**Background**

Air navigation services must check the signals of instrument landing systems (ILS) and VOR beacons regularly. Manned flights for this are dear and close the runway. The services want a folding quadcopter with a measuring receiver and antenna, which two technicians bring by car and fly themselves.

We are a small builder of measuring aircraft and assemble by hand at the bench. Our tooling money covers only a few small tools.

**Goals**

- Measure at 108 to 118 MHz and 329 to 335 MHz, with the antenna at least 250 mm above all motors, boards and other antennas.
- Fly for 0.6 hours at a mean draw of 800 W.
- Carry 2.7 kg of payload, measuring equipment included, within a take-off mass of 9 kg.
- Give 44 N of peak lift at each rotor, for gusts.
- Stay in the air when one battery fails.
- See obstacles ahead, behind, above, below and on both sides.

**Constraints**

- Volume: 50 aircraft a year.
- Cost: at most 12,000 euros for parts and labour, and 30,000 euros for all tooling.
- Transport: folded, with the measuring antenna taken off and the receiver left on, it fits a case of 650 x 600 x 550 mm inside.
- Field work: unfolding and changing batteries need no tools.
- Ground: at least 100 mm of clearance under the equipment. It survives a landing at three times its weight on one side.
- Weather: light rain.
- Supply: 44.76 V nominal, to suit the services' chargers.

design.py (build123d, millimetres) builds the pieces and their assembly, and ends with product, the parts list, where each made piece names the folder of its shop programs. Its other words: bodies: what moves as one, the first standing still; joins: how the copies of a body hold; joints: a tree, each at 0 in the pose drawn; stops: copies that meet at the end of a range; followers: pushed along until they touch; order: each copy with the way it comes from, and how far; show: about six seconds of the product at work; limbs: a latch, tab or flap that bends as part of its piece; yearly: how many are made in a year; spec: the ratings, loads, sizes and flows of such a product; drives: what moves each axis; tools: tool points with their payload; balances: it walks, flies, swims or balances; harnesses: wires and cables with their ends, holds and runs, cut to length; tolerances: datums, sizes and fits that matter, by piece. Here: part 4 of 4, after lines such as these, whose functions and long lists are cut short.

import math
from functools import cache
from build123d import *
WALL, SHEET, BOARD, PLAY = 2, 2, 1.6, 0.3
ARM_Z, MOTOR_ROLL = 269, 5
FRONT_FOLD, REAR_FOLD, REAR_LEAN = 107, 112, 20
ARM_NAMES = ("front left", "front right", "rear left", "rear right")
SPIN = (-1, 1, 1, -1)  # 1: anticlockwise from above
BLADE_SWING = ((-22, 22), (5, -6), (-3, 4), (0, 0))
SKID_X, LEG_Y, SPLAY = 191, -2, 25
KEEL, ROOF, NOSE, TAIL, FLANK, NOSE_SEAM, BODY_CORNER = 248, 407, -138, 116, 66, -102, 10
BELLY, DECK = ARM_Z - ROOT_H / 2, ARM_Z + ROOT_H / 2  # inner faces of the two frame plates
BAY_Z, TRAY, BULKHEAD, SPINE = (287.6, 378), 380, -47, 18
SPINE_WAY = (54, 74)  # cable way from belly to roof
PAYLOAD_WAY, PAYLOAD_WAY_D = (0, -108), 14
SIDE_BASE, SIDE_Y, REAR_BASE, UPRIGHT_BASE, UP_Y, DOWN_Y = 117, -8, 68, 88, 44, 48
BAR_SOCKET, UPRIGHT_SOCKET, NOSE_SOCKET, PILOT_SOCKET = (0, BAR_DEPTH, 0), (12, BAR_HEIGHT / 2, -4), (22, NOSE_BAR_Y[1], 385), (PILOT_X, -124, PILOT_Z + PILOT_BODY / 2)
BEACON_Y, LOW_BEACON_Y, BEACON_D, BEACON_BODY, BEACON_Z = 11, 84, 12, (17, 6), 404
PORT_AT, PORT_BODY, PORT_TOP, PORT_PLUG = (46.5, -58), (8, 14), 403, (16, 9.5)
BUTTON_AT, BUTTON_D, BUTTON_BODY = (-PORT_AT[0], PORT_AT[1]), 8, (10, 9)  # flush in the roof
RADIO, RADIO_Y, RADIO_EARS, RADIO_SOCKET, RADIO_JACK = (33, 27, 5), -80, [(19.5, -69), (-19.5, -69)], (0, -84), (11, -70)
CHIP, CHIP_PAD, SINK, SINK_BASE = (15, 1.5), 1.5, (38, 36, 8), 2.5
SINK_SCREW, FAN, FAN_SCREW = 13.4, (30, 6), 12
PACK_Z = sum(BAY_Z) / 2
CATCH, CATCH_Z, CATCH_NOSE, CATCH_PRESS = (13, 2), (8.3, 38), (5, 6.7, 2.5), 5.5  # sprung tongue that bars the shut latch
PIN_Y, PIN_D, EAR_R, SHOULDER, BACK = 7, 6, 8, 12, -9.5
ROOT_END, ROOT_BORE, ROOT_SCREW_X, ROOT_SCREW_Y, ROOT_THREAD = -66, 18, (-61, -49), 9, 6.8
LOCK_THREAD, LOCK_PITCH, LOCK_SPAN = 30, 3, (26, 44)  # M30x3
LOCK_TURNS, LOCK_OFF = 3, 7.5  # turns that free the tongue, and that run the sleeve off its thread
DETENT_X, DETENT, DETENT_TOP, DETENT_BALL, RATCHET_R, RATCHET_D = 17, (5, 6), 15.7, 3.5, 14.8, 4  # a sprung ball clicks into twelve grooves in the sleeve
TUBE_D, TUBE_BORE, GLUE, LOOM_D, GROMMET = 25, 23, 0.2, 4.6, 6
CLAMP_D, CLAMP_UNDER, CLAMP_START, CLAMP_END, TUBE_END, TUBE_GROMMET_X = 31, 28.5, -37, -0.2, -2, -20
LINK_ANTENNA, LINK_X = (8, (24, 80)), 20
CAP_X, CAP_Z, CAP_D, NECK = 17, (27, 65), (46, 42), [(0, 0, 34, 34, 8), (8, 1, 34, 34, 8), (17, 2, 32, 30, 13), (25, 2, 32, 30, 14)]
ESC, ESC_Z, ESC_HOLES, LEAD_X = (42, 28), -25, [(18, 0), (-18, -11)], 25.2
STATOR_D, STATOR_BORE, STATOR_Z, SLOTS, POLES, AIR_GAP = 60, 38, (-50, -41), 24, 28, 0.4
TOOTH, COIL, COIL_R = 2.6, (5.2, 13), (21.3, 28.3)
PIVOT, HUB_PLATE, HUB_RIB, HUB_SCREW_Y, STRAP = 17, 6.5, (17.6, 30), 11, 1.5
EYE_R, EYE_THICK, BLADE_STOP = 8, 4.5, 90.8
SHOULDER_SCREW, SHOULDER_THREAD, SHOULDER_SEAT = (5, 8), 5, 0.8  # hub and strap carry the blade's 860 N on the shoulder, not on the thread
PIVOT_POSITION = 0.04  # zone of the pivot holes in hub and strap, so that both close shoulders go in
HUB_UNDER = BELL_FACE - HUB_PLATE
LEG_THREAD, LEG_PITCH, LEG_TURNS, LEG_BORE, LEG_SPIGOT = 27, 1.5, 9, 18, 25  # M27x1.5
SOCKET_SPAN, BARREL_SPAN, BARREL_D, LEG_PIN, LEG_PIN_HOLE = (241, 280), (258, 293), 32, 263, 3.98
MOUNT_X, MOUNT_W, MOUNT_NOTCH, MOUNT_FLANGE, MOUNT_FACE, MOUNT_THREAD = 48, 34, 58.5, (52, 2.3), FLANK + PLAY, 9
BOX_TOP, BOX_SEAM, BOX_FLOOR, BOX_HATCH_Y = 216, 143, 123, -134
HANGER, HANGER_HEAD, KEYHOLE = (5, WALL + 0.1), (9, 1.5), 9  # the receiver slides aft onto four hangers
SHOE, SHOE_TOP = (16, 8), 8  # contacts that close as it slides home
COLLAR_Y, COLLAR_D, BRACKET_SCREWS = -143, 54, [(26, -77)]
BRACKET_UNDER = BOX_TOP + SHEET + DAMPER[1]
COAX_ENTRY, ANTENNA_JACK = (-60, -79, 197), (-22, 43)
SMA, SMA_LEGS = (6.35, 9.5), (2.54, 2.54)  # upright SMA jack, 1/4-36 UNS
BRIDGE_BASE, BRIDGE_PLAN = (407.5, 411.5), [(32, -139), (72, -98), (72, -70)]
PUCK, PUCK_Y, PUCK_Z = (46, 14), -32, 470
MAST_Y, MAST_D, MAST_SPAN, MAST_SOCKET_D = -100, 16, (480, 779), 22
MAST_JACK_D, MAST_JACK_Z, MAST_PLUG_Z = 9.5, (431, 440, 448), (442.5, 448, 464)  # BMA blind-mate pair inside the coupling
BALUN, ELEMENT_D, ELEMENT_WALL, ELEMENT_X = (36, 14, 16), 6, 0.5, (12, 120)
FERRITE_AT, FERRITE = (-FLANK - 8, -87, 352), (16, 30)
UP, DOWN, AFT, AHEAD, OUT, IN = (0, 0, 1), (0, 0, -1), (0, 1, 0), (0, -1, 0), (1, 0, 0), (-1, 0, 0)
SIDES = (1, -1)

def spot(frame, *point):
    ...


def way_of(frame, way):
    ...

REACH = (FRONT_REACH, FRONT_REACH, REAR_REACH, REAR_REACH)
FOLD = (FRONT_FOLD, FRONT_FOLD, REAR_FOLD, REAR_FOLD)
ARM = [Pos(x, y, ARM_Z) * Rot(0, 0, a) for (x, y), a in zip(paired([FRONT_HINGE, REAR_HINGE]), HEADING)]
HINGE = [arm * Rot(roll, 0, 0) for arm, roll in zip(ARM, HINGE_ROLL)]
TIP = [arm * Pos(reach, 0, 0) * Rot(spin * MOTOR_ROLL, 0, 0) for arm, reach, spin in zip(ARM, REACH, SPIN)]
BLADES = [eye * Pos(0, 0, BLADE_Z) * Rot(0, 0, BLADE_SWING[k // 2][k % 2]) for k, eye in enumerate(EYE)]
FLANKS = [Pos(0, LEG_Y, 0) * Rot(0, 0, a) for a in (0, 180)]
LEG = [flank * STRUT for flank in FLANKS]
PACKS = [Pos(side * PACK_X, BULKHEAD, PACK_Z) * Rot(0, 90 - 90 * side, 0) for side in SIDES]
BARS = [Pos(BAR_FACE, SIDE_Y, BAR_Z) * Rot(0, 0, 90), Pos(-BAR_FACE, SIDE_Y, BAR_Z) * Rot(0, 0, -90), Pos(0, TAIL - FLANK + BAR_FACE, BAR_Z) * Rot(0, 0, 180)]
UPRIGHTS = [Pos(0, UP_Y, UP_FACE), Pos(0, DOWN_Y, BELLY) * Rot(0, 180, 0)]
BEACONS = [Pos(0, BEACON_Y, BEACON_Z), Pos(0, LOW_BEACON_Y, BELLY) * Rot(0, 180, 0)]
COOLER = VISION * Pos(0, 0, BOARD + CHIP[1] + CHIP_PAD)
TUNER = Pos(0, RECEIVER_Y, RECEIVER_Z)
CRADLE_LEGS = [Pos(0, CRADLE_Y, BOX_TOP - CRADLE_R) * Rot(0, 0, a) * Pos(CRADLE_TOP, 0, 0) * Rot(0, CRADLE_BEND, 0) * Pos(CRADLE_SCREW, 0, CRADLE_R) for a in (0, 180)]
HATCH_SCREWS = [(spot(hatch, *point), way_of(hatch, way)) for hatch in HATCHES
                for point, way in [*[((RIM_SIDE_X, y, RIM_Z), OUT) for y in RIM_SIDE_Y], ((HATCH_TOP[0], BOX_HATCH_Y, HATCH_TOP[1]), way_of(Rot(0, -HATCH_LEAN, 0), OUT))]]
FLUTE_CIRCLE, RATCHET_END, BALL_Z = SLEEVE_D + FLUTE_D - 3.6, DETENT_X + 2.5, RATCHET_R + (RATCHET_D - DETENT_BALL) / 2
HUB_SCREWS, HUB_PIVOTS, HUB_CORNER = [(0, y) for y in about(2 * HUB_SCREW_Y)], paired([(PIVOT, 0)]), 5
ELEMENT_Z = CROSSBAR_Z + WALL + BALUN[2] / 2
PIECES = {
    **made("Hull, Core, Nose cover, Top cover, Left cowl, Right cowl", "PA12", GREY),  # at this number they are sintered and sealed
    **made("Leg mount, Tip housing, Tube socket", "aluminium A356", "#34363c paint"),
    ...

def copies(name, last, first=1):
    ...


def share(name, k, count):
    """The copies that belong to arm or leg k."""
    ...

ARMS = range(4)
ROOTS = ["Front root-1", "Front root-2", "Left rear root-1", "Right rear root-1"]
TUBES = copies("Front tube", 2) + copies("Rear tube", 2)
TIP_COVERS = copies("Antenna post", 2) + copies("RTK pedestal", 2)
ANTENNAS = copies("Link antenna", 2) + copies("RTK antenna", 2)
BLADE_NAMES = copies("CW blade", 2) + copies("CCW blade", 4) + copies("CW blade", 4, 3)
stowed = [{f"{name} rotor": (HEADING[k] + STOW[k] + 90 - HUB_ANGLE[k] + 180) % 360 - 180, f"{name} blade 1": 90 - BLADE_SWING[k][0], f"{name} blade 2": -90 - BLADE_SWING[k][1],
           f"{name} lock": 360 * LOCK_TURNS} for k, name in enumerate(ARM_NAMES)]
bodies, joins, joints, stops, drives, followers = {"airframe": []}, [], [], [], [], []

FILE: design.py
for k, name in enumerate(ARM_NAMES):
    n, up = k + 1, way_of(TIP[k], UP)
    own = lambda names: [f"{piece}-{n}" for piece in names.split(", ")]
    bodies[f"{name} arm"] = [
        TUBES[k], TIP_COVERS[k], ANTENNAS[k], *[f"RTK cap-{k - 1}"] * (k > 1), *share("Hinge bush", k, 2), *share("Clamp screw", k, 4), *share("Controller screw", k, 2), *share("Motor screw", k, 4),
        *share("Bearing outer ring", k, 2), *share("Hinge spring", k, 2),
        *own("Knuckle, Detent body, Tube grommet, Tube socket, Lamp holder, Tip housing, Tube pin, Speed controller, Controller pad, Lamp board, Lamp lens, Motor base, Stator, Winding")]
    bodies[f"{name} sleeve"], bodies[f"{name} detent"] = own("Lock sleeve"), own("Detent ball")
    bodies[f"{name} rotor"] = [*own("Motor shaft, Bell, Flux ring, Magnet ring, Preload washer, Shaft washer, Shaft screw, Hub, Hub strap"),
                               *[copy for piece in ("Bearing inner ring", "Hub screw", "Blade screw", "Blade washer", "Blade spring washer") for copy in share(piece, k, 2)]]
    joins += [[*own(pair), how] for pair, how in (
        ("Stator, Motor base", "glue"), ("Motor shaft, Bell", "press"), ("Flux ring, Bell", "glue"), ("Magnet ring, Flux ring", "glue"), ("Tube pin, Knuckle", "press"),
        ("Lamp lens, Tip housing", "glue"), ("Lamp board, Lamp holder", "glue"), ("Lamp holder, Tip housing", "glue"), ("Detent body, Knuckle", "glue"))]
    joins.append([*own("Controller pad, Motor base"), "glue"])  # tacky, and squeezed by the board's screws
    joins += [[f"Knuckle-{n}", TUBES[k], "glue"], [f"Tube socket-{n}", TUBES[k], "glue"], [f"Tube grommet-{n}", TUBES[k], "press"], [f"Root grommet-{n}", ROOTS[k], "press"], [ANTENNAS[k], TIP_COVERS[k], "glue"]]
    for screws, count, work in (("Shaft screw", 1, "Motor shaft"), ("Hub screw", 2, "Bell"), ("Blade screw", 2, "Hub"), ("Motor screw", 4, "Motor base")):
        joins += [[screw, f"{work}-{n}", "glue"] for screw in share(screws, k, count)]  # thread locker that a key undoes, as on every screw in metal; only the rotor's are listed
    joins += [[bush, f"Knuckle-{n}", "press"] for bush in share("Hinge bush", k, 2)] + [[pin, ROOTS[k], "press"] for pin in share("Hinge pin", k, 2)]
    joins += [[outer, f"Motor base-{n}", "press"] for outer in share("Bearing outer ring", k, 2)]
    joins += [[inner, f"Motor shaft-{n}", "press"] for inner in share("Bearing inner ring", k, 2)]  # only the lower ring is tight; the upper slides between its balls and the wave washer
    first = {**stowed[k + 2], f"{ARM_NAMES[k + 2]} fold": REAR_FOLD} if k < 2 else {}  # the rear arms fold first
    joints += [
        {"name": f"{name} fold", "type": "hinge", "on": "airframe", "moves": f"{name} arm", "at": spot(HINGE[k], 0, PIN_Y, 0), "axis": way_of(HINGE[k], UP), "range": [0, FOLD[k]],
         "after": {**first, **stowed[k]}, "holds_by": [f"Hinge spring-{2 * n}", ROOTS[k]]},
        {"name": f"{name} detent", "type": "slide", "on": f"{name} arm", "moves": f"{name} detent", "at": spot(HINGE[k], DETENT_X, 0, BALL_Z), "axis": way_of(HINGE[k], UP), "range": [-1, 0]},
        {"name": f"{name} lock", "type": "screw", "on": f"{name} arm", "moves": f"{name} sleeve", "at": spot(HINGE[k], LOCK_SPAN[0], 0, 0), "axis": way_of(HINGE[k], OUT), "pitch": LOCK_PITCH, "range": [0, 360 * LOCK_OFF], "comes_out": True},
        {"name": f"{name} rotor", "type": "hinge", "on": f"{name} arm", "moves": f"{name} rotor", "at": spot(TIP[k], 0, 0, STATOR_Z[1]), "axis": up}]
    followers.append({"joint": f"{name} detent", "between": own("Detent ball, Lock sleeve"), "toward": 1})
    stops += [{"joint": f"{name} fold", "at": angle, "between": [f"Knuckle-{n}", ROOTS[k]]} for angle in (0, FOLD[k])]
    drives.append({"joint": f"{name} rotor", "by": own("Stator, Magnet ring"), "rated": 0.8, "peak": 1.45, "speed": 27600})  # 0.073 N m/A: 11 A, 20 A for seconds; 4600 rpm on 40 V. 9.2 kg hover on 0.69 N m
    for j, swing in enumerate(BLADE_SWING[k]):
        blade, b = f"{name} blade {j + 1}", 2 * k + j
        bodies[blade] = [BLADE_NAMES[b]]
        joints.append({"name": blade, "type": "hinge", "on": f"{name} rotor", "moves": blade, "at": spot(BLADES[b], 0, 0, 0), "axis": up, "range": [-BLADE_STOP - swing, BLADE_STOP - swing],
                       "holds_by": [f"Blade spring washer-{b + 1}", BLADE_NAMES[b]]})
for n, name in ((1, "left leg nut"), (2, "right leg nut")):  # the freed leg then pulls out of its socket and takes the nut along; only the nut has a joint
    bodies[name] = [f"Leg lock-{n}"]
    joints.append({"name": name, "type": "screw", "on": "airframe", "moves": name, "at": spot(LEG[n - 1], 0, 0, SOCKET_SPAN[0]), "axis": way_of(LEG[n - 1], DOWN), "pitch": LEG_PITCH,
                   "range": [0, 360 * LEG_TURNS], "comes_out": True})
bodies["latch"] = ["Latch-1"]
joints.append({"name": "latch", "type": "hinge", "on": "airframe", "moves": "latch", "at": [0, TAIL, PACK_Z], "axis": AFT, "range": [0, 90], "after": {"catch": CATCH_PRESS}, "holds_by": ["Latch washer-1", "Latch-1"]})
limbs = [{"name": "catch", "of": "Core-1", "box": [[-CATCH[0] / 2 - PLAY, TAIL - 3, PACK_Z + CATCH_Z[0] - PLAY], [CATCH[0] / 2 + PLAY, TAIL + 3, PACK_Z + CATCH_Z[1] - PLAY]],
          "at": [0, TAIL - 0.2 - CATCH[1] / 2, PACK_Z + CATCH_Z[1]], "axis": IN, "range": [0, CATCH_PRESS]}]
for n, name in ((1, "left pack"), (2, "right pack")):
    pads = share("Face pad", n - 1, 2) + share("Edge pad", n - 1, 4)
    bodies[name] = [f"Pack case-{n}", f"Pack lid-{n}", f"Cell stack-{n}", *pads]
    joints.append({"name": name, "type": "slide", "on": "airframe", "moves": name, "at": spot(PACKS[n - 1], 0, 0, 0), "axis": AFT, "range": [0, 165], "after": {"catch": CATCH_PRESS, "latch": 90}, "comes_out": True})
    joins += [[f"{a}-{n}", f"{b}-{n}", how] for a, b, how in (
        ("Pack lid", "Pack case", "glue"), ("RTK cap", "RTK pedestal", "glue"), ("Leg socket", "Leg mount", "glue"), ("Leg pin", "Leg socket", "press"),
        ("Leg plug", "Strut", "glue"), ("Strut", "Tee", "glue"), ("Skid", "Tee", "glue"))]
    joins += [[pad, f"Cell stack-{n}", "glue"] for pad in pads] + [[f"Tube pin-{4 + n}", f"Leg plug-{n}", "press"]]
    joins += [[foot, f"Skid-{n}", "press"] for foot in share("Foot", n - 1, 2)] + [[f"Pack socket-{n}", "Power board-1", "solder"], [f"Dipole element-{n}", "Balun-1", "solder"]]
joins += [[nut, "Belly plate-1", "press"] for nut in copies("Clinch nut", 2)] + [[nut, "Deck plate-1", "press"] for nut in copies("Clinch nut", 6, 3)]
joins += [[nut, "Cradle-1", "press"] for nut in copies("Clinch nut", 8, 7)] + [[dowel, "Belly plate-1", "press"] for dowel in copies("Root dowel", 8)] + [["Tube pin-7", "Mast coupling-1", "press"]]
joins += [[insert, "Core-1", "press"] for insert in (*copies("Hard point", 2), "Latch insert-1")] + [[insert, "Nose cover-1", "press"] for insert in copies("Hard point", 4, 3)]  # knurled and melted in
joins += [[insert, "Receiver hood-1", "press"] for insert in copies("Cradle insert", 2)]
joins.append(["Payload grommet-1", "Belly plate-1", "press"])  # buttoned in by its lips
joins += [[a, b, "glue"] for a, b in (("Hull gasket-1", "Hull-1"), ("Roof gasket-1", "Core-1"), ("Nose gasket-1", "Core-1"), ("Roof mesh-1", "Top cover-1"), ("Roof mesh-2", "Top cover-1"), ("Outlet mesh-1", "Nose cover-1"),
                                      ("Shoe pins-1", "Cradle-1"), ("Shoe pads-1", "Receiver hood-1"), ("Mast jack-1", "Bridge-1"), ("Mast plug-1", "Mast coupling-1"))]
joins.append(["Processor pad-1", "Heat sink-1", "glue"])  # tacky, and squeezed by the sink's screws
joins.append(["Port plug-1", "Expansion port-1", "press"])  # held by the receptacle's springs and pulled by hand
joins += [["Power button-1", "Core-1", "glue"], ["Beacon-1", "Core-1", "glue"], ["Beacon-2", "Belly plate-1", "glue"], ["Expansion port-1", "Core-1", "glue"], ["Vision processor-1", "Vision board-1", "solder"],
          ["Shield-1", "Receiver board-1", "solder"], ["Antenna jack-1", "Receiver board-1", "solder"], ["Mast-1", "Mast coupling-1", "glue"], ["Mast sleeve-1", "Mast-1", "glue"],
          ["Mast-1", "Crossbar-1", "glue"], ["Crossbar lid-1", "Crossbar-1", "glue"], ["Balun-1", "Crossbar-1", "glue"], ["Ferrite-1", "Core-1", "glue"]]


# ---------------------------------------------------------------- order of assembly
def put(names, way=None, travel=30, frame=Location()):
    step = {"put": [names] if isinstance(names, str) else names}
    return {**step, "from": way_of(frame, way), "travel": travel} if way else step


def group(name, *steps):
    return {"group": name, "steps": list(steps)}


def arm_steps(k):
    """Each arm is built and wired on the bench. Its loom is soldered to the fitted controller and dropped through the boom, plugs first; the arm then goes into its fork and is pinned."""
    n, tip, hinge = k + 1, TIP[k], HINGE[k]
    rings = list(zip(share("Bearing outer ring", k, 2), share("Bearing inner ring", k, 2)))
    antenna = [put(ANTENNAS[k], DOWN, 90, tip)] if k < 2 else [put(ANTENNAS[k], UP, 20, tip), put(f"RTK cap-{k - 1}", UP, 40, tip)]
    return [
        group(f"rotor {n}", put(f"Bell-{n}"), put(f"Motor shaft-{n}", UP, 30, tip), put(f"Flux ring-{n}", UP, 30, tip), put(f"Magnet ring-{n}", UP, 30, tip)),
        group(f"post {n}", put(TIP_COVERS[k]), *antenna),
        group(f"boom {n}", put(f"Knuckle-{n}"), *[put(f"{piece}-{2 * k + j}", way, 20, hinge) for piece in ("Hinge bush", "Hinge spring") for j, way in ((1, UP), (2, DOWN))],
              put([f"Detent body-{n}", f"Detent ball-{n}"], UP, 15, hinge), put(f"Tube pin-{n}", AFT, 15, hinge), put(TUBES[k], OUT, 50, hinge), put(f"Lock sleeve-{n}", OUT, 320, hinge),
              put(f"Tube socket-{n}", OUT, 45, hinge), put(f"Tube grommet-{n}", OUT, 30, hinge)),
        group(f"arm {n}", put(f"Motor base-{n}"), put(list(rings[1]), DOWN, 20, tip), put([f"Stator-{n}", f"Winding-{n}"], DOWN, 25, tip),
              put(f"@rotor {n}", DOWN, 35, tip), put(list(rings[0]), UP, 20, tip),  # a sleeve through the empty upper seat backs the lower inner ring while the shaft is pressed in
              *[put(f"{piece}-{n}", UP, 20, tip) for piece in ("Preload washer", "Shaft washer", "Shaft screw", "Tip housing")], put(share("Motor screw", k, 4), UP, 45, tip),
              *[put(f"{piece}-{n}", UP, 45, tip) for piece in ("Lamp holder", "Controller pad", "Speed controller", "Lamp board")], put(share("Controller screw", k, 2), UP, 45, tip),
              put(f"Lamp lens-{n}", OUT, 15, tip), put(f"@post {n}", UP, 15, tip), put(f"@boom {n}", IN, 40, tip), put(share("Clamp screw", k, 4), UP, 15, tip)),
        put(f"@arm {n}", OUT, 40, hinge), put(f"Hinge pin-{2 * k + 1}", UP, 20, hinge), put(f"Hinge pin-{2 * k + 2}", DOWN, 20, hinge), put(f"Root grommet-{n}", IN, 8, ARM[k])]


def propeller_steps(k):
    n, tip = k + 1, TIP[k]
    stack = (share("Blade washer", k, 2), BLADE_NAMES[2 * k:2 * k + 2], share("Blade spring washer", k, 2), f"Hub strap-{n}", share("Blade screw", k, 2))
    return [group(f"propeller {n}", put(f"Hub-{n}"), *[put(names, DOWN, 25, tip) for names in stack]), put(f"@propeller {n}", DOWN, 25, tip), put(share("Hub screw", k, 2), DOWN, 25, tip)]


def leg_steps(k):
    n, leg = k + 1, LEG[k]
    return [group(f"plug {n}", put(f"Leg plug-{n}"), put(f"Tube pin-{4 + n}", OUT, 15, leg)),
            group(f"leg {n}", put(f"Tee-{n}"), put(f"Skid-{n}", AFT, 200, leg), put(f"Foot-{2 * k + 1}", AFT, 30, leg), put(f"Foot-{2 * k + 2}", AHEAD, 30, leg), put(f"Strut-{n}", UP, 45, leg),
                  put(f"Leg lock-{n}", UP, 30, leg), put(f"@plug {n}", UP, 60, leg)), put(f"@leg {n}", DOWN, 45, leg)]


def flank_steps(k):
    n = k + 1
    return [group(f"socket {n}", put(f"Leg socket-{n}"), put(f"Leg pin-{n}", AFT, 30)), group(f"mount {n}", put(f"Leg mount-{n}"), put(f"@socket {n}", DOWN, 35, LEG[k])), put(f"@mount {n}", OUT, 40, FLANKS[k])]


def pack_steps(k):
    n = k + 1
    pads = zip(share("Face pad", k, 2) + share("Edge pad", k, 4), (OUT, IN, UP, UP, DOWN, DOWN))
    return [group(f"cells {n}", put(f"Cell stack-{n}"), *[put(pad, way, 10, PACKS[k]) for pad, way in pads]),
            group(f"pack {n}", put(f"Pack case-{n}"), put(f"@cells {n}", AFT, 170), put(f"Pack lid-{n}", AFT, 20)), put(f"@pack {n}", AFT, 175)]


def for_each(steps, count):
    return [step for k in range(count) for step in steps(k)]


order = [
    put("Belly plate-1"), put([*copies("Clinch nut", 2), "Payload grommet-1", "Beacon-2", "Upright vision bar-2", "Link radio-1", *copies("Board damper", 4), *copies("Root dowel", 8)], UP),
    put(copies("Belly camera screw", 2) + copies("Radio screw", 2), UP), put(copies("Damper nut", 4), DOWN),
    put(ROOTS + copies("End block", 2), UP), put(copies("Frame screw", 20), DOWN),
    *for_each(flank_steps, 2), put(copies("Mount screw", 6), DOWN), put("Flight board-1", UP), put(copies("Flight board screw", 4), UP),
    *for_each(arm_steps, 4),
    group("deck", put("Deck plate-1"), put(copies("Clinch nut", 6, 3), DOWN)), put("@deck", UP), put(copies("Frame screw", 40, 21) + copies("Mount screw", 12, 7), UP),
    group("power", put("Power board-1"), put(copies("Pack socket", 2), AFT)),
    group("vision", put("Vision board-1"), put(["Vision processor-1", *copies("Sink spacer", 2)], UP), put("Processor pad-1", UP), put("Heat sink-1", UP), put(copies("Sink screw", 2), DOWN),
          put("Fan-1", UP), put(copies("Fan screw", 2), UP)),
    group("core", put("Core-1"), put("Latch insert-1", AFT), {"put": ["@power"], "path": [[0, -16, 0], [0, 0, -100]]}, put(copies("Board screw", 4), AHEAD, 90), put(["Nose vision bar-1", "Pilot camera-1"], UP), put(copies("Shelf screw", 4), DOWN, 20),
          put("@vision", UP), put(copies("Board screw", 8, 5), UP), put([*copies("Side vision bar", 2), "Rear vision bar-1", "Upright vision bar-1", "Beacon-1", "Expansion port-1", "Power button-1"], UP), put(copies("Camera screw", 8), UP)),
    put("Hull-1", DOWN, 60), put(copies("Tail screw", 2), DOWN), put(copies("Flange screw", 4), OUT), put(copies("Flange screw", 8, 5), IN), put("Hull gasket-1", UP),
    put("@core", UP), put(copies("Core screw", 4), UP, 130), put(copies("Cowl screw", 8, 7), UP),
    group("cradle", put("Cradle-1"), put(["Shoe pins-1", *copies("Clinch nut", 8, 7)], UP)),
    group("bracket", put("Payload bracket-1"), put(copies("Payload damper", 4), DOWN), put(copies("Damper screw", 4), UP), put("@cradle", DOWN), put(copies("Hanger", 4), DOWN),
          put(copies("Hanger screw", 4), DOWN), put(copies("Safety screw", 2), UP)),
    put("@bracket", AHEAD, 110), put(copies("Bracket nose screw", 2), AHEAD), put(copies("Bracket belly screw", 2), DOWN, 35),
    group("roof", put("Top cover-1"), put(copies("Roof mesh", 2), DOWN)), put("Roof gasket-1", UP, 40), put("@roof", UP, 40), put(copies("Top screw", 2) + copies("Roof screw", 4), UP),
    group("nose", put("Nose cover-1"), put("Outlet mesh-1", DOWN, 125)), put("Nose gasket-1", AHEAD, 50), put("@nose", AHEAD, 50), put(copies("Nose screw", 4), AHEAD),
    put([*copies("Hard point", 4), "Left cowl-1", "Right cowl-1"], UP), put(copies("Cowl screw", 6), UP),
    *for_each(leg_steps, 2),
    group("tuner", put("Receiver board-1"), put(["Shield-1", "Antenna jack-1"], UP)),
    group("receiver", put("Receiver hood-1"), *[put(f"Cradle insert-{n}", UP, 15, leg) for n, leg in enumerate(CRADLE_LEGS, 1)], put("Shoe pads-1", DOWN, 100),
          {"put": ["Antenna socket-1"], "path": [[0, 0, -48], [12, -50, 0], [-40, 0, 0]]}, put("Socket nut-1", UP, 15),
          put("@tuner", DOWN, 60), put(copies("Receiver screw", 4), DOWN, 55), put("Receiver tray-1", DOWN, 95), put(copies("Rim screw", 4), AHEAD), put(copies("Rim screw", 6, 5), DOWN),
          put("Receiver hatch-1", OUT, 12), put("Receiver hatch-2", IN, 12), *[put(f"Rim screw-{n}", way, 12) for n, (_, way) in enumerate(HATCH_SCREWS, 7)]),
    {"put": ["@receiver"], "path": [[0, -KEYHOLE, 0], [0, 0, -30]]}, *[put(f"Cradle screw-{n}", UP, 15, leg) for n, leg in enumerate(CRADLE_LEGS, 1)],
    group("bridge", put("Bridge-1"), put("Satellite antenna-1", UP), put(copies("Antenna screw", 2), DOWN), put("Mast jack-1", UP, 45)), put("@bridge", UP), put(copies("Bridge screw", 4), UP, 20),
    put("Ferrite-1", IN), put("Port plug-1", UP, 14),
    group("dipole", put("Balun-1"), put("Dipole element-1", OUT), put("Dipole element-2", IN)), group("coupling", put("Mast coupling-1"), put("Tube pin-7", AFT, 15)),
    group("mast", put("Crossbar-1"), put("@dipole", UP), put("Crossbar lid-1", UP), put("Mast-1", DOWN), put("Mast sleeve-1", DOWN, 70), put("@coupling", DOWN, 40), put("Mast plug-1", DOWN)),
    put("@mast", UP, 40), put("Coupling screw-1", AHEAD),
    *for_each(propeller_steps, 4), *for_each(pack_steps, 2), put("Latch-1", AFT), put("Latch washer-1", AFT), put("Latch screw-1", AFT)]


# 44.8 V  two packs, each on two blades a pole, through ideal diodes on the power board: 18 A in hover, 60 A for seconds; a 20 A fuse, an XT30 and two AWG18 wires to each speed controller,
#         which holds its motor to 20 A by a shunt. While the motors run, the flight board closes the return switches, and braking current goes back into the packs.
# 24 V    power board, fused 1 A: measuring receiver, by the payload lead and the contacts in the cradle
# 12 V    made on each speed controller: gate driver and arm lamp
# 5 V     flight rail, 1.3 A from its own fused converter, with the other 5 V rail as its standby through a diode: flight board; link radio and lower beacon, each on a resettable fuse
# 5 V     vision rail, 3.2 A of 5 A: vision board; cameras, fan, upper beacon and expansion port, each on a resettable fuse
# Each motor has its speed controller above it, commanded through the arm loom; that loom also carries the coax of the arm's antenna.
# The power button pulls both packs' data blades low; their protection boards then switch the 44.8 V on or off, and trip on a short.
# The motors are stopped over the radio link; there is no stop button on board. On the ground the flight board stops them after 1 s without the link,
# and each speed controller stops its motor after 0.25 s without a command.
def on_board(board, ref, **more):
    return {"board": board, "ref": ref, **more}


def on_unit(copy, by, at, out, row=None, frame=Location(), **more):
    return {"on": copy, "by": by, "at": spot(frame, *at), "out": way_of(frame, out), **({"row": way_of(frame, row)} if row else {}), **more}


def held(at, along, frame=Location(), **by):
    return {**by, "at": spot(frame, *at), "along": way_of(frame, along)}


def link(name, after, a, b, via, wires, size="AWG30", holds=None, cover=None):
    """A harness with two ends; wires: (net, colour, amps), pin for pin."""
    run = ["a", *via, "b"]
    return {"name": name, "after": after, "ends": {"a": a, "b": b}, "holds": holds or {}, "runs": [{"via": run, "cover": cover} if cover else run],
            "wires": [[net, f"a.{pin}", f"b.{pin}", f"{size} {colour}", amps] for pin, (net, colour, amps) in enumerate(wires, 1)]}


def arm_harnesses(k):
    n, name, side, rear, tip, hinge = k + 1, ARM_NAMES[k].capitalize(), SIDES[k % 2], k > 1, TIP[k], HINGE[k]
    esc, laid, pinned = f"Speed controller-{n}", f"Controller screw-{2 * n}", f"Root grommet-{n}"
    here = lambda *points: [[side * x, y, z] for x, y, z in points]
    at_tip = lambda *points: [spot(tip, *point) for point in points]
    aerial = (CAP_X, 0, CAP_Z[0] + 2) if rear else (LINK_X, 0, LINK_ANTENNA[1][0])
    holds = {"fork": held((ROOT_END - 10, 0, 0), OUT, ARM[k]), "root": held((ROOT_END + GROMMET / 2, 0, 0), OUT, ARM[k], by=pinned, after=pinned),
             "tube": held((TUBE_GROMMET_X + GROMMET / 2, 0, 0), OUT, tip, by=f"Tube grommet-{n}"), "fan": held((TUBE_END - 2, 0, 0), OUT, tip)}
    if rear:
        holds["flank"] = held((side * (MOUNT_X - 2.5), LEG_Y, 275), AFT, by="tape", on=f"Leg mount-{k - 1}", after=pinned)
        inboard = [{"via": ["power", 122, *here((25, -88, 304), (31, -74, 284), (37, -55, 275)), "flank", 95, *here((36, 35, 275), (17, 62, 272)), "fork"], "cover": "twisted"},  # twisted, for the compass
                   ["control", 80, *here((24, 18, 277), (16, 58, 271)), "fork"], ["radio", 70, *here((27, 34, 268), (15, 55, 268)), "fork"]]
    else:
        inboard = [["power", 68, *here((8, -88, 304), (8, -88, 280)), "fork"], ["control", 70, *here((23, -48, 277), (13, -80, 270)), "fork"], ["radio", 34, *here((10, -84, 265)), "fork"]]
    radio = on_board("Flight board-1", f"J{n + 4}", exit=(side, 0, 0)) if rear else on_unit("Link radio-1", "U.FL", (side * RADIO_JACK[0], RADIO_JACK[1], BELLY + RADIO[2] + 1.2), UP, exit=AHEAD)
    loom = {
        "name": f"{name} arm loom", "after": f"@boom {n}", "holds": holds,
        "ends": {"power": on_board("Power board-1", f"J{n + 2}", after="Core screw-1", keyed="all four outlets are alike"), "control": on_board("Flight board-1", f"J{n}", after=pinned, keyed="labelled"),
                 "radio": {**radio, "after": pinned, "keyed": "labelled"}, "supply": on_board(esc, "J1", out=way_of(tip, UP), after=laid),
                 "command": on_board(esc, "J2", out=way_of(tip, UP), after=laid), "aerial": on_unit(ANTENNAS[k], "lead", aerial, DOWN, frame=tip)},
        "runs": [*inboard, ["fork", 13, "root"], {"via": ["root", REACH[k] + 46.4, spot(hinge, 0, 2, 0), *[spot(hinge, x, 0, 0) for x in range(LOCK_SPAN[0], REACH[k] - 70, 50)], "tube"], "cover": "braid"},  # without the spare length that lies loose in the tube
                 ["tube", 13, "fan"], ["fan", 32, *at_tip((7, 0, -4)), "supply"], ["fan", 44, *at_tip((12, -6, -2)), "command"], ["fan", 44, *at_tip((12, 0, 5)), "aerial"]],
        "wires": [[f"ARM{n}>VBAT", "power.2", "supply.1", "AWG18 red silicone", 9.5], ["GND", "power.1", "supply.2", "AWG18 black silicone", 9.5], ["GND", "control.1", "command.1", "AWG30 brown", 0.01],
                  [f"DSHOT{n}>DSHOT", "control.2", "command.2", "AWG30 white", 0.01], ["TELEMETRY", "control.3", "command.3", "AWG30 yellow", 0.01]],
        "cables": [{"kind": "coax 1.13", "d": 1.13, "from": "radio", "to": "aerial"}]}
    return [loom,
            link(f"{name} motor leads", laid, on_unit(f"Winding-{n}", "lead", (LEAD_X, 0, sum(STATOR_Z) / 2 + COIL[1] / 2), UP, AHEAD, tip, pitch=2.5), on_board(esc, "J3", out=way_of(tip, UP)),
                 [64, *at_tip((LEAD_X - 0.5, 0, -16), (14, 0, -5), (4, 0, -11))], [("A", "yellow", 11), ("B", "red", 11), ("C", "black", 11)], "AWG18 silicone"),
            link(f"{name} lamp lead", laid, on_board(esc, "J4", out=way_of(tip, UP)), on_board(f"Lamp board-{n}", "J1", out=way_of(tip, IN)),
                 [36, *at_tip((17, 5, -6), (20, 1, 2))], [("RED", "orange", 0.03), ("+12V", "red", 0.06), ("GREEN", "green", 0.03)])]


def camera_lead(n, name, unit, via, holds=None, after="Camera screw-1"):
    wires = [(f"USB{n}", "red", 0.3), (f"DM{n}", "white", 0.01), (f"DP{n}", "green", 0.01), ("GND", "black", 0.3)]
    return link(f"{name} lead", after, on_board("Vision board-1", f"J{n}", keyed="any USB port serves"), unit, via, wires, holds=holds, cover="twisted")


def taped(x, spine=0):
    """Tape on the tray and, for a lead that goes down the spine, on that side of the cable way in the core's floor."""
    below = {"spine": held((spine * (SPINE / 2 - WALL - 1.2), sum(SPINE_WAY) / 2, DECK + SHEET + 1), UP, by="tape", on="Core-1", after="Camera screw-1")} if spine else {}
    return {"tray": held((x, UP_Y - 16, TRAY + 1.2), AFT, by="tape", on="Core-1"), **below}


FLASH = [("LIGHT", "red", 0.1), ("BEACON", "black", 0.1)]
harnesses = [
    *for_each(arm_harnesses, 4),
    link("Flight board supply", "Core screw-1", on_board("Power board-1", "J7", keyed="labelled"), on_board("Flight board-1", "J9"), [60, [0, -73, 292], [0, -72, 274]],
         [*[("FLIGHT>+5V", "red", 0.65)] * 2, *[("GND", "black", 0.65)] * 2, ("DATA1", "white", 0.01), ("DATA2", "yellow", 0.01), ("RETURN1", "blue", 0.01), ("RETURN2", "green", 0.01)], "AWG28"),
    link("Radio lead", "Flight board screw-1", on_board("Flight board-1", "J5", keyed="labelled"), on_unit("Link radio-1", "JST GH 6", (*RADIO_SOCKET, BELLY + RADIO[2]), UP, OUT), [62, [9, -56, 281], [3, -76, 279]],
         [("RADIO", "red", 0.6), ("LINK_TX", "blue", 0.01), ("LINK_RX", "yellow", 0.01), ("VIDEO_DM", "white", 0.01), ("VIDEO_DP", "green", 0.01), ("GND", "black", 0.6)], cover="twisted"),
    link("Vision board supply", "Camera screw-1", on_board("Power board-1", "J8", keyed="labelled"), on_board("Vision board-1", "J9"), [78, [0, -84, 354], [0, -92, 380]],
         [*[("+5V", "red", 1.6)] * 2, *[("GND", "black", 1.6)] * 2], "AWG22"),
    link("Power button lead", "Camera screw-1", on_board("Power board-1", "J10", keyed="labelled"), on_unit("Power button-1", "lead", (BUTTON_AT[0], BUTTON_AT[1] - BUTTON_BODY[0] / 2, 397), AHEAD, OUT, pitch=0.8),
         [52, [-41, -77, 390], [-35, -78, 374]], [("WAKE", "white", 0.01), ("GND", "black", 0.01)]),
    link("Vision link", "Core screw-1", on_board("Flight board-1", "J10", keyed="blue housing"), on_board("Vision board-1", "J10", keyed="blue housing"),
         [60, [-3, 34, 275], [4, 58, 274], "spine", 128, [3, 64, 370], [-2, 54, 384], "tray", 55, [-13, 4, 394], [-13, -3, 400]],
         [("GND", "black", 0.01), ("VISION_TX", "blue", 0.01), ("VISION_RX", "yellow", 0.01), ("VIDEO_DM", "white", 0.01), ("VIDEO_DP", "green", 0.01)], holds=taped(-12, 1), cover="twisted"),
    camera_lead(1, "Nose camera", on_unit("Nose vision bar-1", "JST SH 4", NOSE_SOCKET, AFT, OUT), [45, [22, -71, 400], [22, -84, 391]]),
    camera_lead(2, "Pilot camera", on_unit("Pilot camera-1", "JST SH 4", PILOT_SOCKET, UP, OUT), [70, [-20, -72, 400], [-15, -95, 396], [-10, -116, 396]]),
    *[camera_lead(3 + k, f"{name} camera", on_unit(f"Side vision bar-{k + 1}", "JST SH 4", BAR_SOCKET, AFT, OUT, BARS[k]), [38, [side * 33, -19, 400], [side * 41, -10, 393]])
      for k, (name, side) in enumerate(zip(("Left", "Right"), SIDES))],
    camera_lead(5, "Upward camera", on_unit("Upright vision bar-1", "JST SH 4", UPRIGHT_SOCKET, AFT, OUT, UPRIGHTS[0]), [55, [14, -2, 400], [14, 12, 389], "tray", 55, [12, 58, 382], [12, 65, 387]], taped(13)),
    camera_lead(6, "Rear camera", on_unit("Rear vision bar-1", "JST SH 4", BAR_SOCKET, AFT, OUT, BARS[2]), [55, [26, -3, 400], [29, 10, 390], "tray", 90, [30, 62, 383], [8, 84, 388]], taped(31)),
    camera_lead(7, "Downward camera", on_unit("Upright vision bar-2", "JST SH 4", UPRIGHT_SOCKET, AFT, OUT, UPRIGHTS[1]),
                [55, [-24, -3, 400], [-20, 10, 390], "tray", 133, [-12, 52, 384], [-4, 64, 382], [-3, 66, 365], "spine", 34, [-9, 66, 265]], taped(-17, -1), "Core screw-1"),
    camera_lead(8, "Expansion port", on_unit("Expansion port-1", "lead", (PORT_AT[0], PORT_AT[1] + PORT_BODY[1] / 2, 398), AFT, OUT, pitch=0.8), [35, [41, -42, 400], [32, -41, 400]]),
    link("Fan lead", "Camera screw-1", on_board("Vision board-1", "J12", keyed="labelled"), on_unit("Fan-1", "lead", (-FAN[0] / 2, -9, SINK[2] + 2), IN, AFT, COOLER, pitch=0.8), [25, [-28, -41, 400]],
         [("FAN", "red", 0.1), ("GND", "black", 0.1)]),
    link("Upper beacon lead", "Camera screw-1", on_board("Vision board-1", "J11", keyed="labelled"), on_unit("Beacon-1", "lead", (0, -BEACON_BODY[0] / 2, -3), AHEAD, OUT, BEACONS[0], pitch=0.8), [22], FLASH),
    link("Lower beacon lead", "Flight board screw-1", on_board("Flight board-1", "J11", keyed="labelled"), on_unit("Beacon-2", "lead", (0, 0, -BEACON_BODY[1]), DOWN, OUT, BEACONS[1], pitch=0.8),
         [75, [7, 33, 277], [8, 55, 270], [4, 78, 269]], FLASH),
    {"name": "Payload lead", "after": "Bracket belly screw-1",
     "ends": {"power": on_board("Power board-1", "J9"), "data": on_board("Flight board-1", "J12", keyed="labelled"), "shoe": on_unit("Shoe pins-1", "lead", (*PAYLOAD_WAY, BOX_TOP + SHOE_TOP), UP, OUT, pitch=1.2)},
     "holds": {"fork": held((*PAYLOAD_WAY, BELLY + 9), DOWN), "belly": held((*PAYLOAD_WAY, BELLY - SHEET / 2), DOWN, by="Payload grommet-1")},
     "runs": [["power", 75, [16, -80, 298], [14, -100, 290], [3, -107, 278], "fork"], ["data", 62, [-10, -76, 271], [0, -100, 275], "fork"], ["fork", 10, "belly"], {"via": ["belly", 30, "shoe"], "cover": "braid"}],
     "wires": [["PAYLOAD", "power.1", "shoe.1", "AWG26 red", 0.2], ["GND", "power.2", "shoe.2", "AWG26 black", 0.2],
               ["PAYLOAD_TX", "data.1", "shoe.3", "AWG28 white", 0.01], ["PAYLOAD_RX", "data.2", "shoe.4", "AWG28 yellow", 0.01]]},
    link("Receiver lead", "Receiver screw-1", on_unit("Shoe pads-1", "lead", (*PAYLOAD_WAY, BOX_TOP - 2 * WALL), DOWN, OUT, pitch=1.2), on_board("Receiver board-1", "J2"), [85, [8, -125, 175]],
         [("+24V", "red", 0.2), ("GND", "black", 0.2), ("PAYLOAD_TX", "white", 0.01), ("PAYLOAD_RX", "yellow", 0.01)], "AWG26"),
    {"name": "Mast cable", "after": "Mast plug-1",
     "ends": {"dipole": on_unit("Balun-1", "lead", (0, MAST_Y, ELEMENT_Z - BALUN[2] / 2), DOWN), "plug": on_unit("Mast plug-1", "solder", (0, MAST_Y, MAST_PLUG_Z[2]), UP)},
     "runs": [["dipole", 316.2, "plug"]], "cables": [{"kind": "coax RG316", "d": 2.5, "from": "dipole", "to": "plug"}]},
    {"name": "Measuring cable", "after": "Ferrite-1",
     "ends": {"mast": on_unit("Mast jack-1", "lead", (0, MAST_Y, MAST_JACK_Z[0]), DOWN), "receiver": on_unit("Antenna socket-1", "SMA", (0, 0, SMA[1]), UP, frame=Pos(COAX_ENTRY))},
     "holds": {"ferrite": held(FERRITE_AT, DOWN, by="Ferrite-1"), "bridge": held((-46, MAST_Y, BRIDGE_BASE[1] + 1.5), IN, by="tape", on="Bridge-1"),
               "hull": held((-FLANK - 1.5, COAX_ENTRY[1], ARM_Z + 6), DOWN, by="tape", on="Hull-1")},
     "runs": [["mast", 56, [-5, MAST_Y, 420], [-22, MAST_Y, 414.5], "bridge", 92, [-72, -98, 411], [-82, -91, 392], "ferrite", 79, "hull", 56, "receiver"]],
     "cables": [{"kind": "coax RG316", "d": 2.5, "from": "mast", "to": "receiver"}]},
    {"name": "Receiver jumper", "after": "Receiver screw-1",
     "ends": {"wall": on_unit("Antenna socket-1", "lead", (0, 0, -9), DOWN, frame=Pos(COAX_ENTRY)), "board": on_unit("Antenna jack-1", "SMA", (*ANTENNA_JACK, BOARD + SMA[1]), UP, frame=TUNER)},
     "runs": [["wall", 150, [-56, -92, 161], [-45, -115, 173], [-32, -138, 202], [-25, -153, 207], "board"]],
     "cables": [{"kind": "coax RG316", "d": 2.5, "from": "wall", "to": "board"}]},
    {"name": "Timing lead", "after": "Port plug-1",
     "ends": {"antenna": on_unit("Satellite antenna-1", "lead", (-14, PUCK_Y - PUCK[0] / 2, PUCK_Z + 5), AHEAD),
              "port": on_unit("Expansion port-1", "USB-C", (PORT_AT[0] + PORT_PLUG[0], PORT_AT[1], PORT_TOP + PORT_PLUG[1]), OUT, drawn="Port plug-1")},
     "runs": [["antenna", 285, [-26, -85, 469], [-22, -116, 453], [24, -135, 435], [72, -133, 419], [91, -100, 415], [84, -66, 413], "port"]],
     "cables": [{"kind": "USB cable, light grey", "d": 3.5, "from": "antenna", "to": "port", "amps": 0.1, "finish": "#c8ccd0 plastic"}]}]

rotors = lambda turns: {f"{name} rotor": 360 * turns * spin for name, spin in zip(ARM_NAMES, SPIN)}
product = {
    "name": "Folding quadcopter with ILS and VOR measuring receiver",
    "yearly": 50,  # measuring aircraft, built to order for air navigation services
    "pieces": PIECES, "bodies": bodies, "joins": joins, "joints": joints, "stops": stops, "followers": followers, "limbs": limbs, "drives": drives, "order": order, "harnesses": harnesses,
    "balances": True,
    "tolerances": {name: {"features": [{"at": [x, y, z], "position": PIVOT_POSITION} for x, y in HUB_PIVOTS]}
                   for name, z in (("Hub", HUB_UNDER + SHOULDER_SEAT / 2), ("Hub strap", STRAP / 2))},
    "tools": [{"on": "Payload bracket-1", "at": [0, COLLAR_Y, BRACKET_UNDER], "payload_kg": 2.7}],  # the rated payload, of which receiver and mast already take 1.2 kg
    "show": [
        {"light": True, "seconds": 0.4},
        {"move": rotors(6), "seconds": 3, "steady": True},
        {"move": {joint: angle + rotors(6).get(joint, 0) for stow in stowed for joint, angle in stow.items()}, "seconds": 1.2},
        {"move": {"catch": CATCH_PRESS, **{f"{name} fold": REAR_FOLD for name in ARM_NAMES[2:]}}, "seconds": 1},
        {"move": {"latch": 90, **{f"{name} fold": FRONT_FOLD for name in ARM_NAMES[:2]}}, "seconds": 1},
        {"move": {"left pack": 90}, "seconds": 0.8}],
    "spec": {"grams": 7700,
             "volts": 44.76, "watts": 800, "run_hours": 0.6,
             "loads": [{"on": f"Motor base-{k + 1}", "newtons": 44, "way": way_of(TIP[k], UP)} for k in ARMS]},  # peak thrust
}
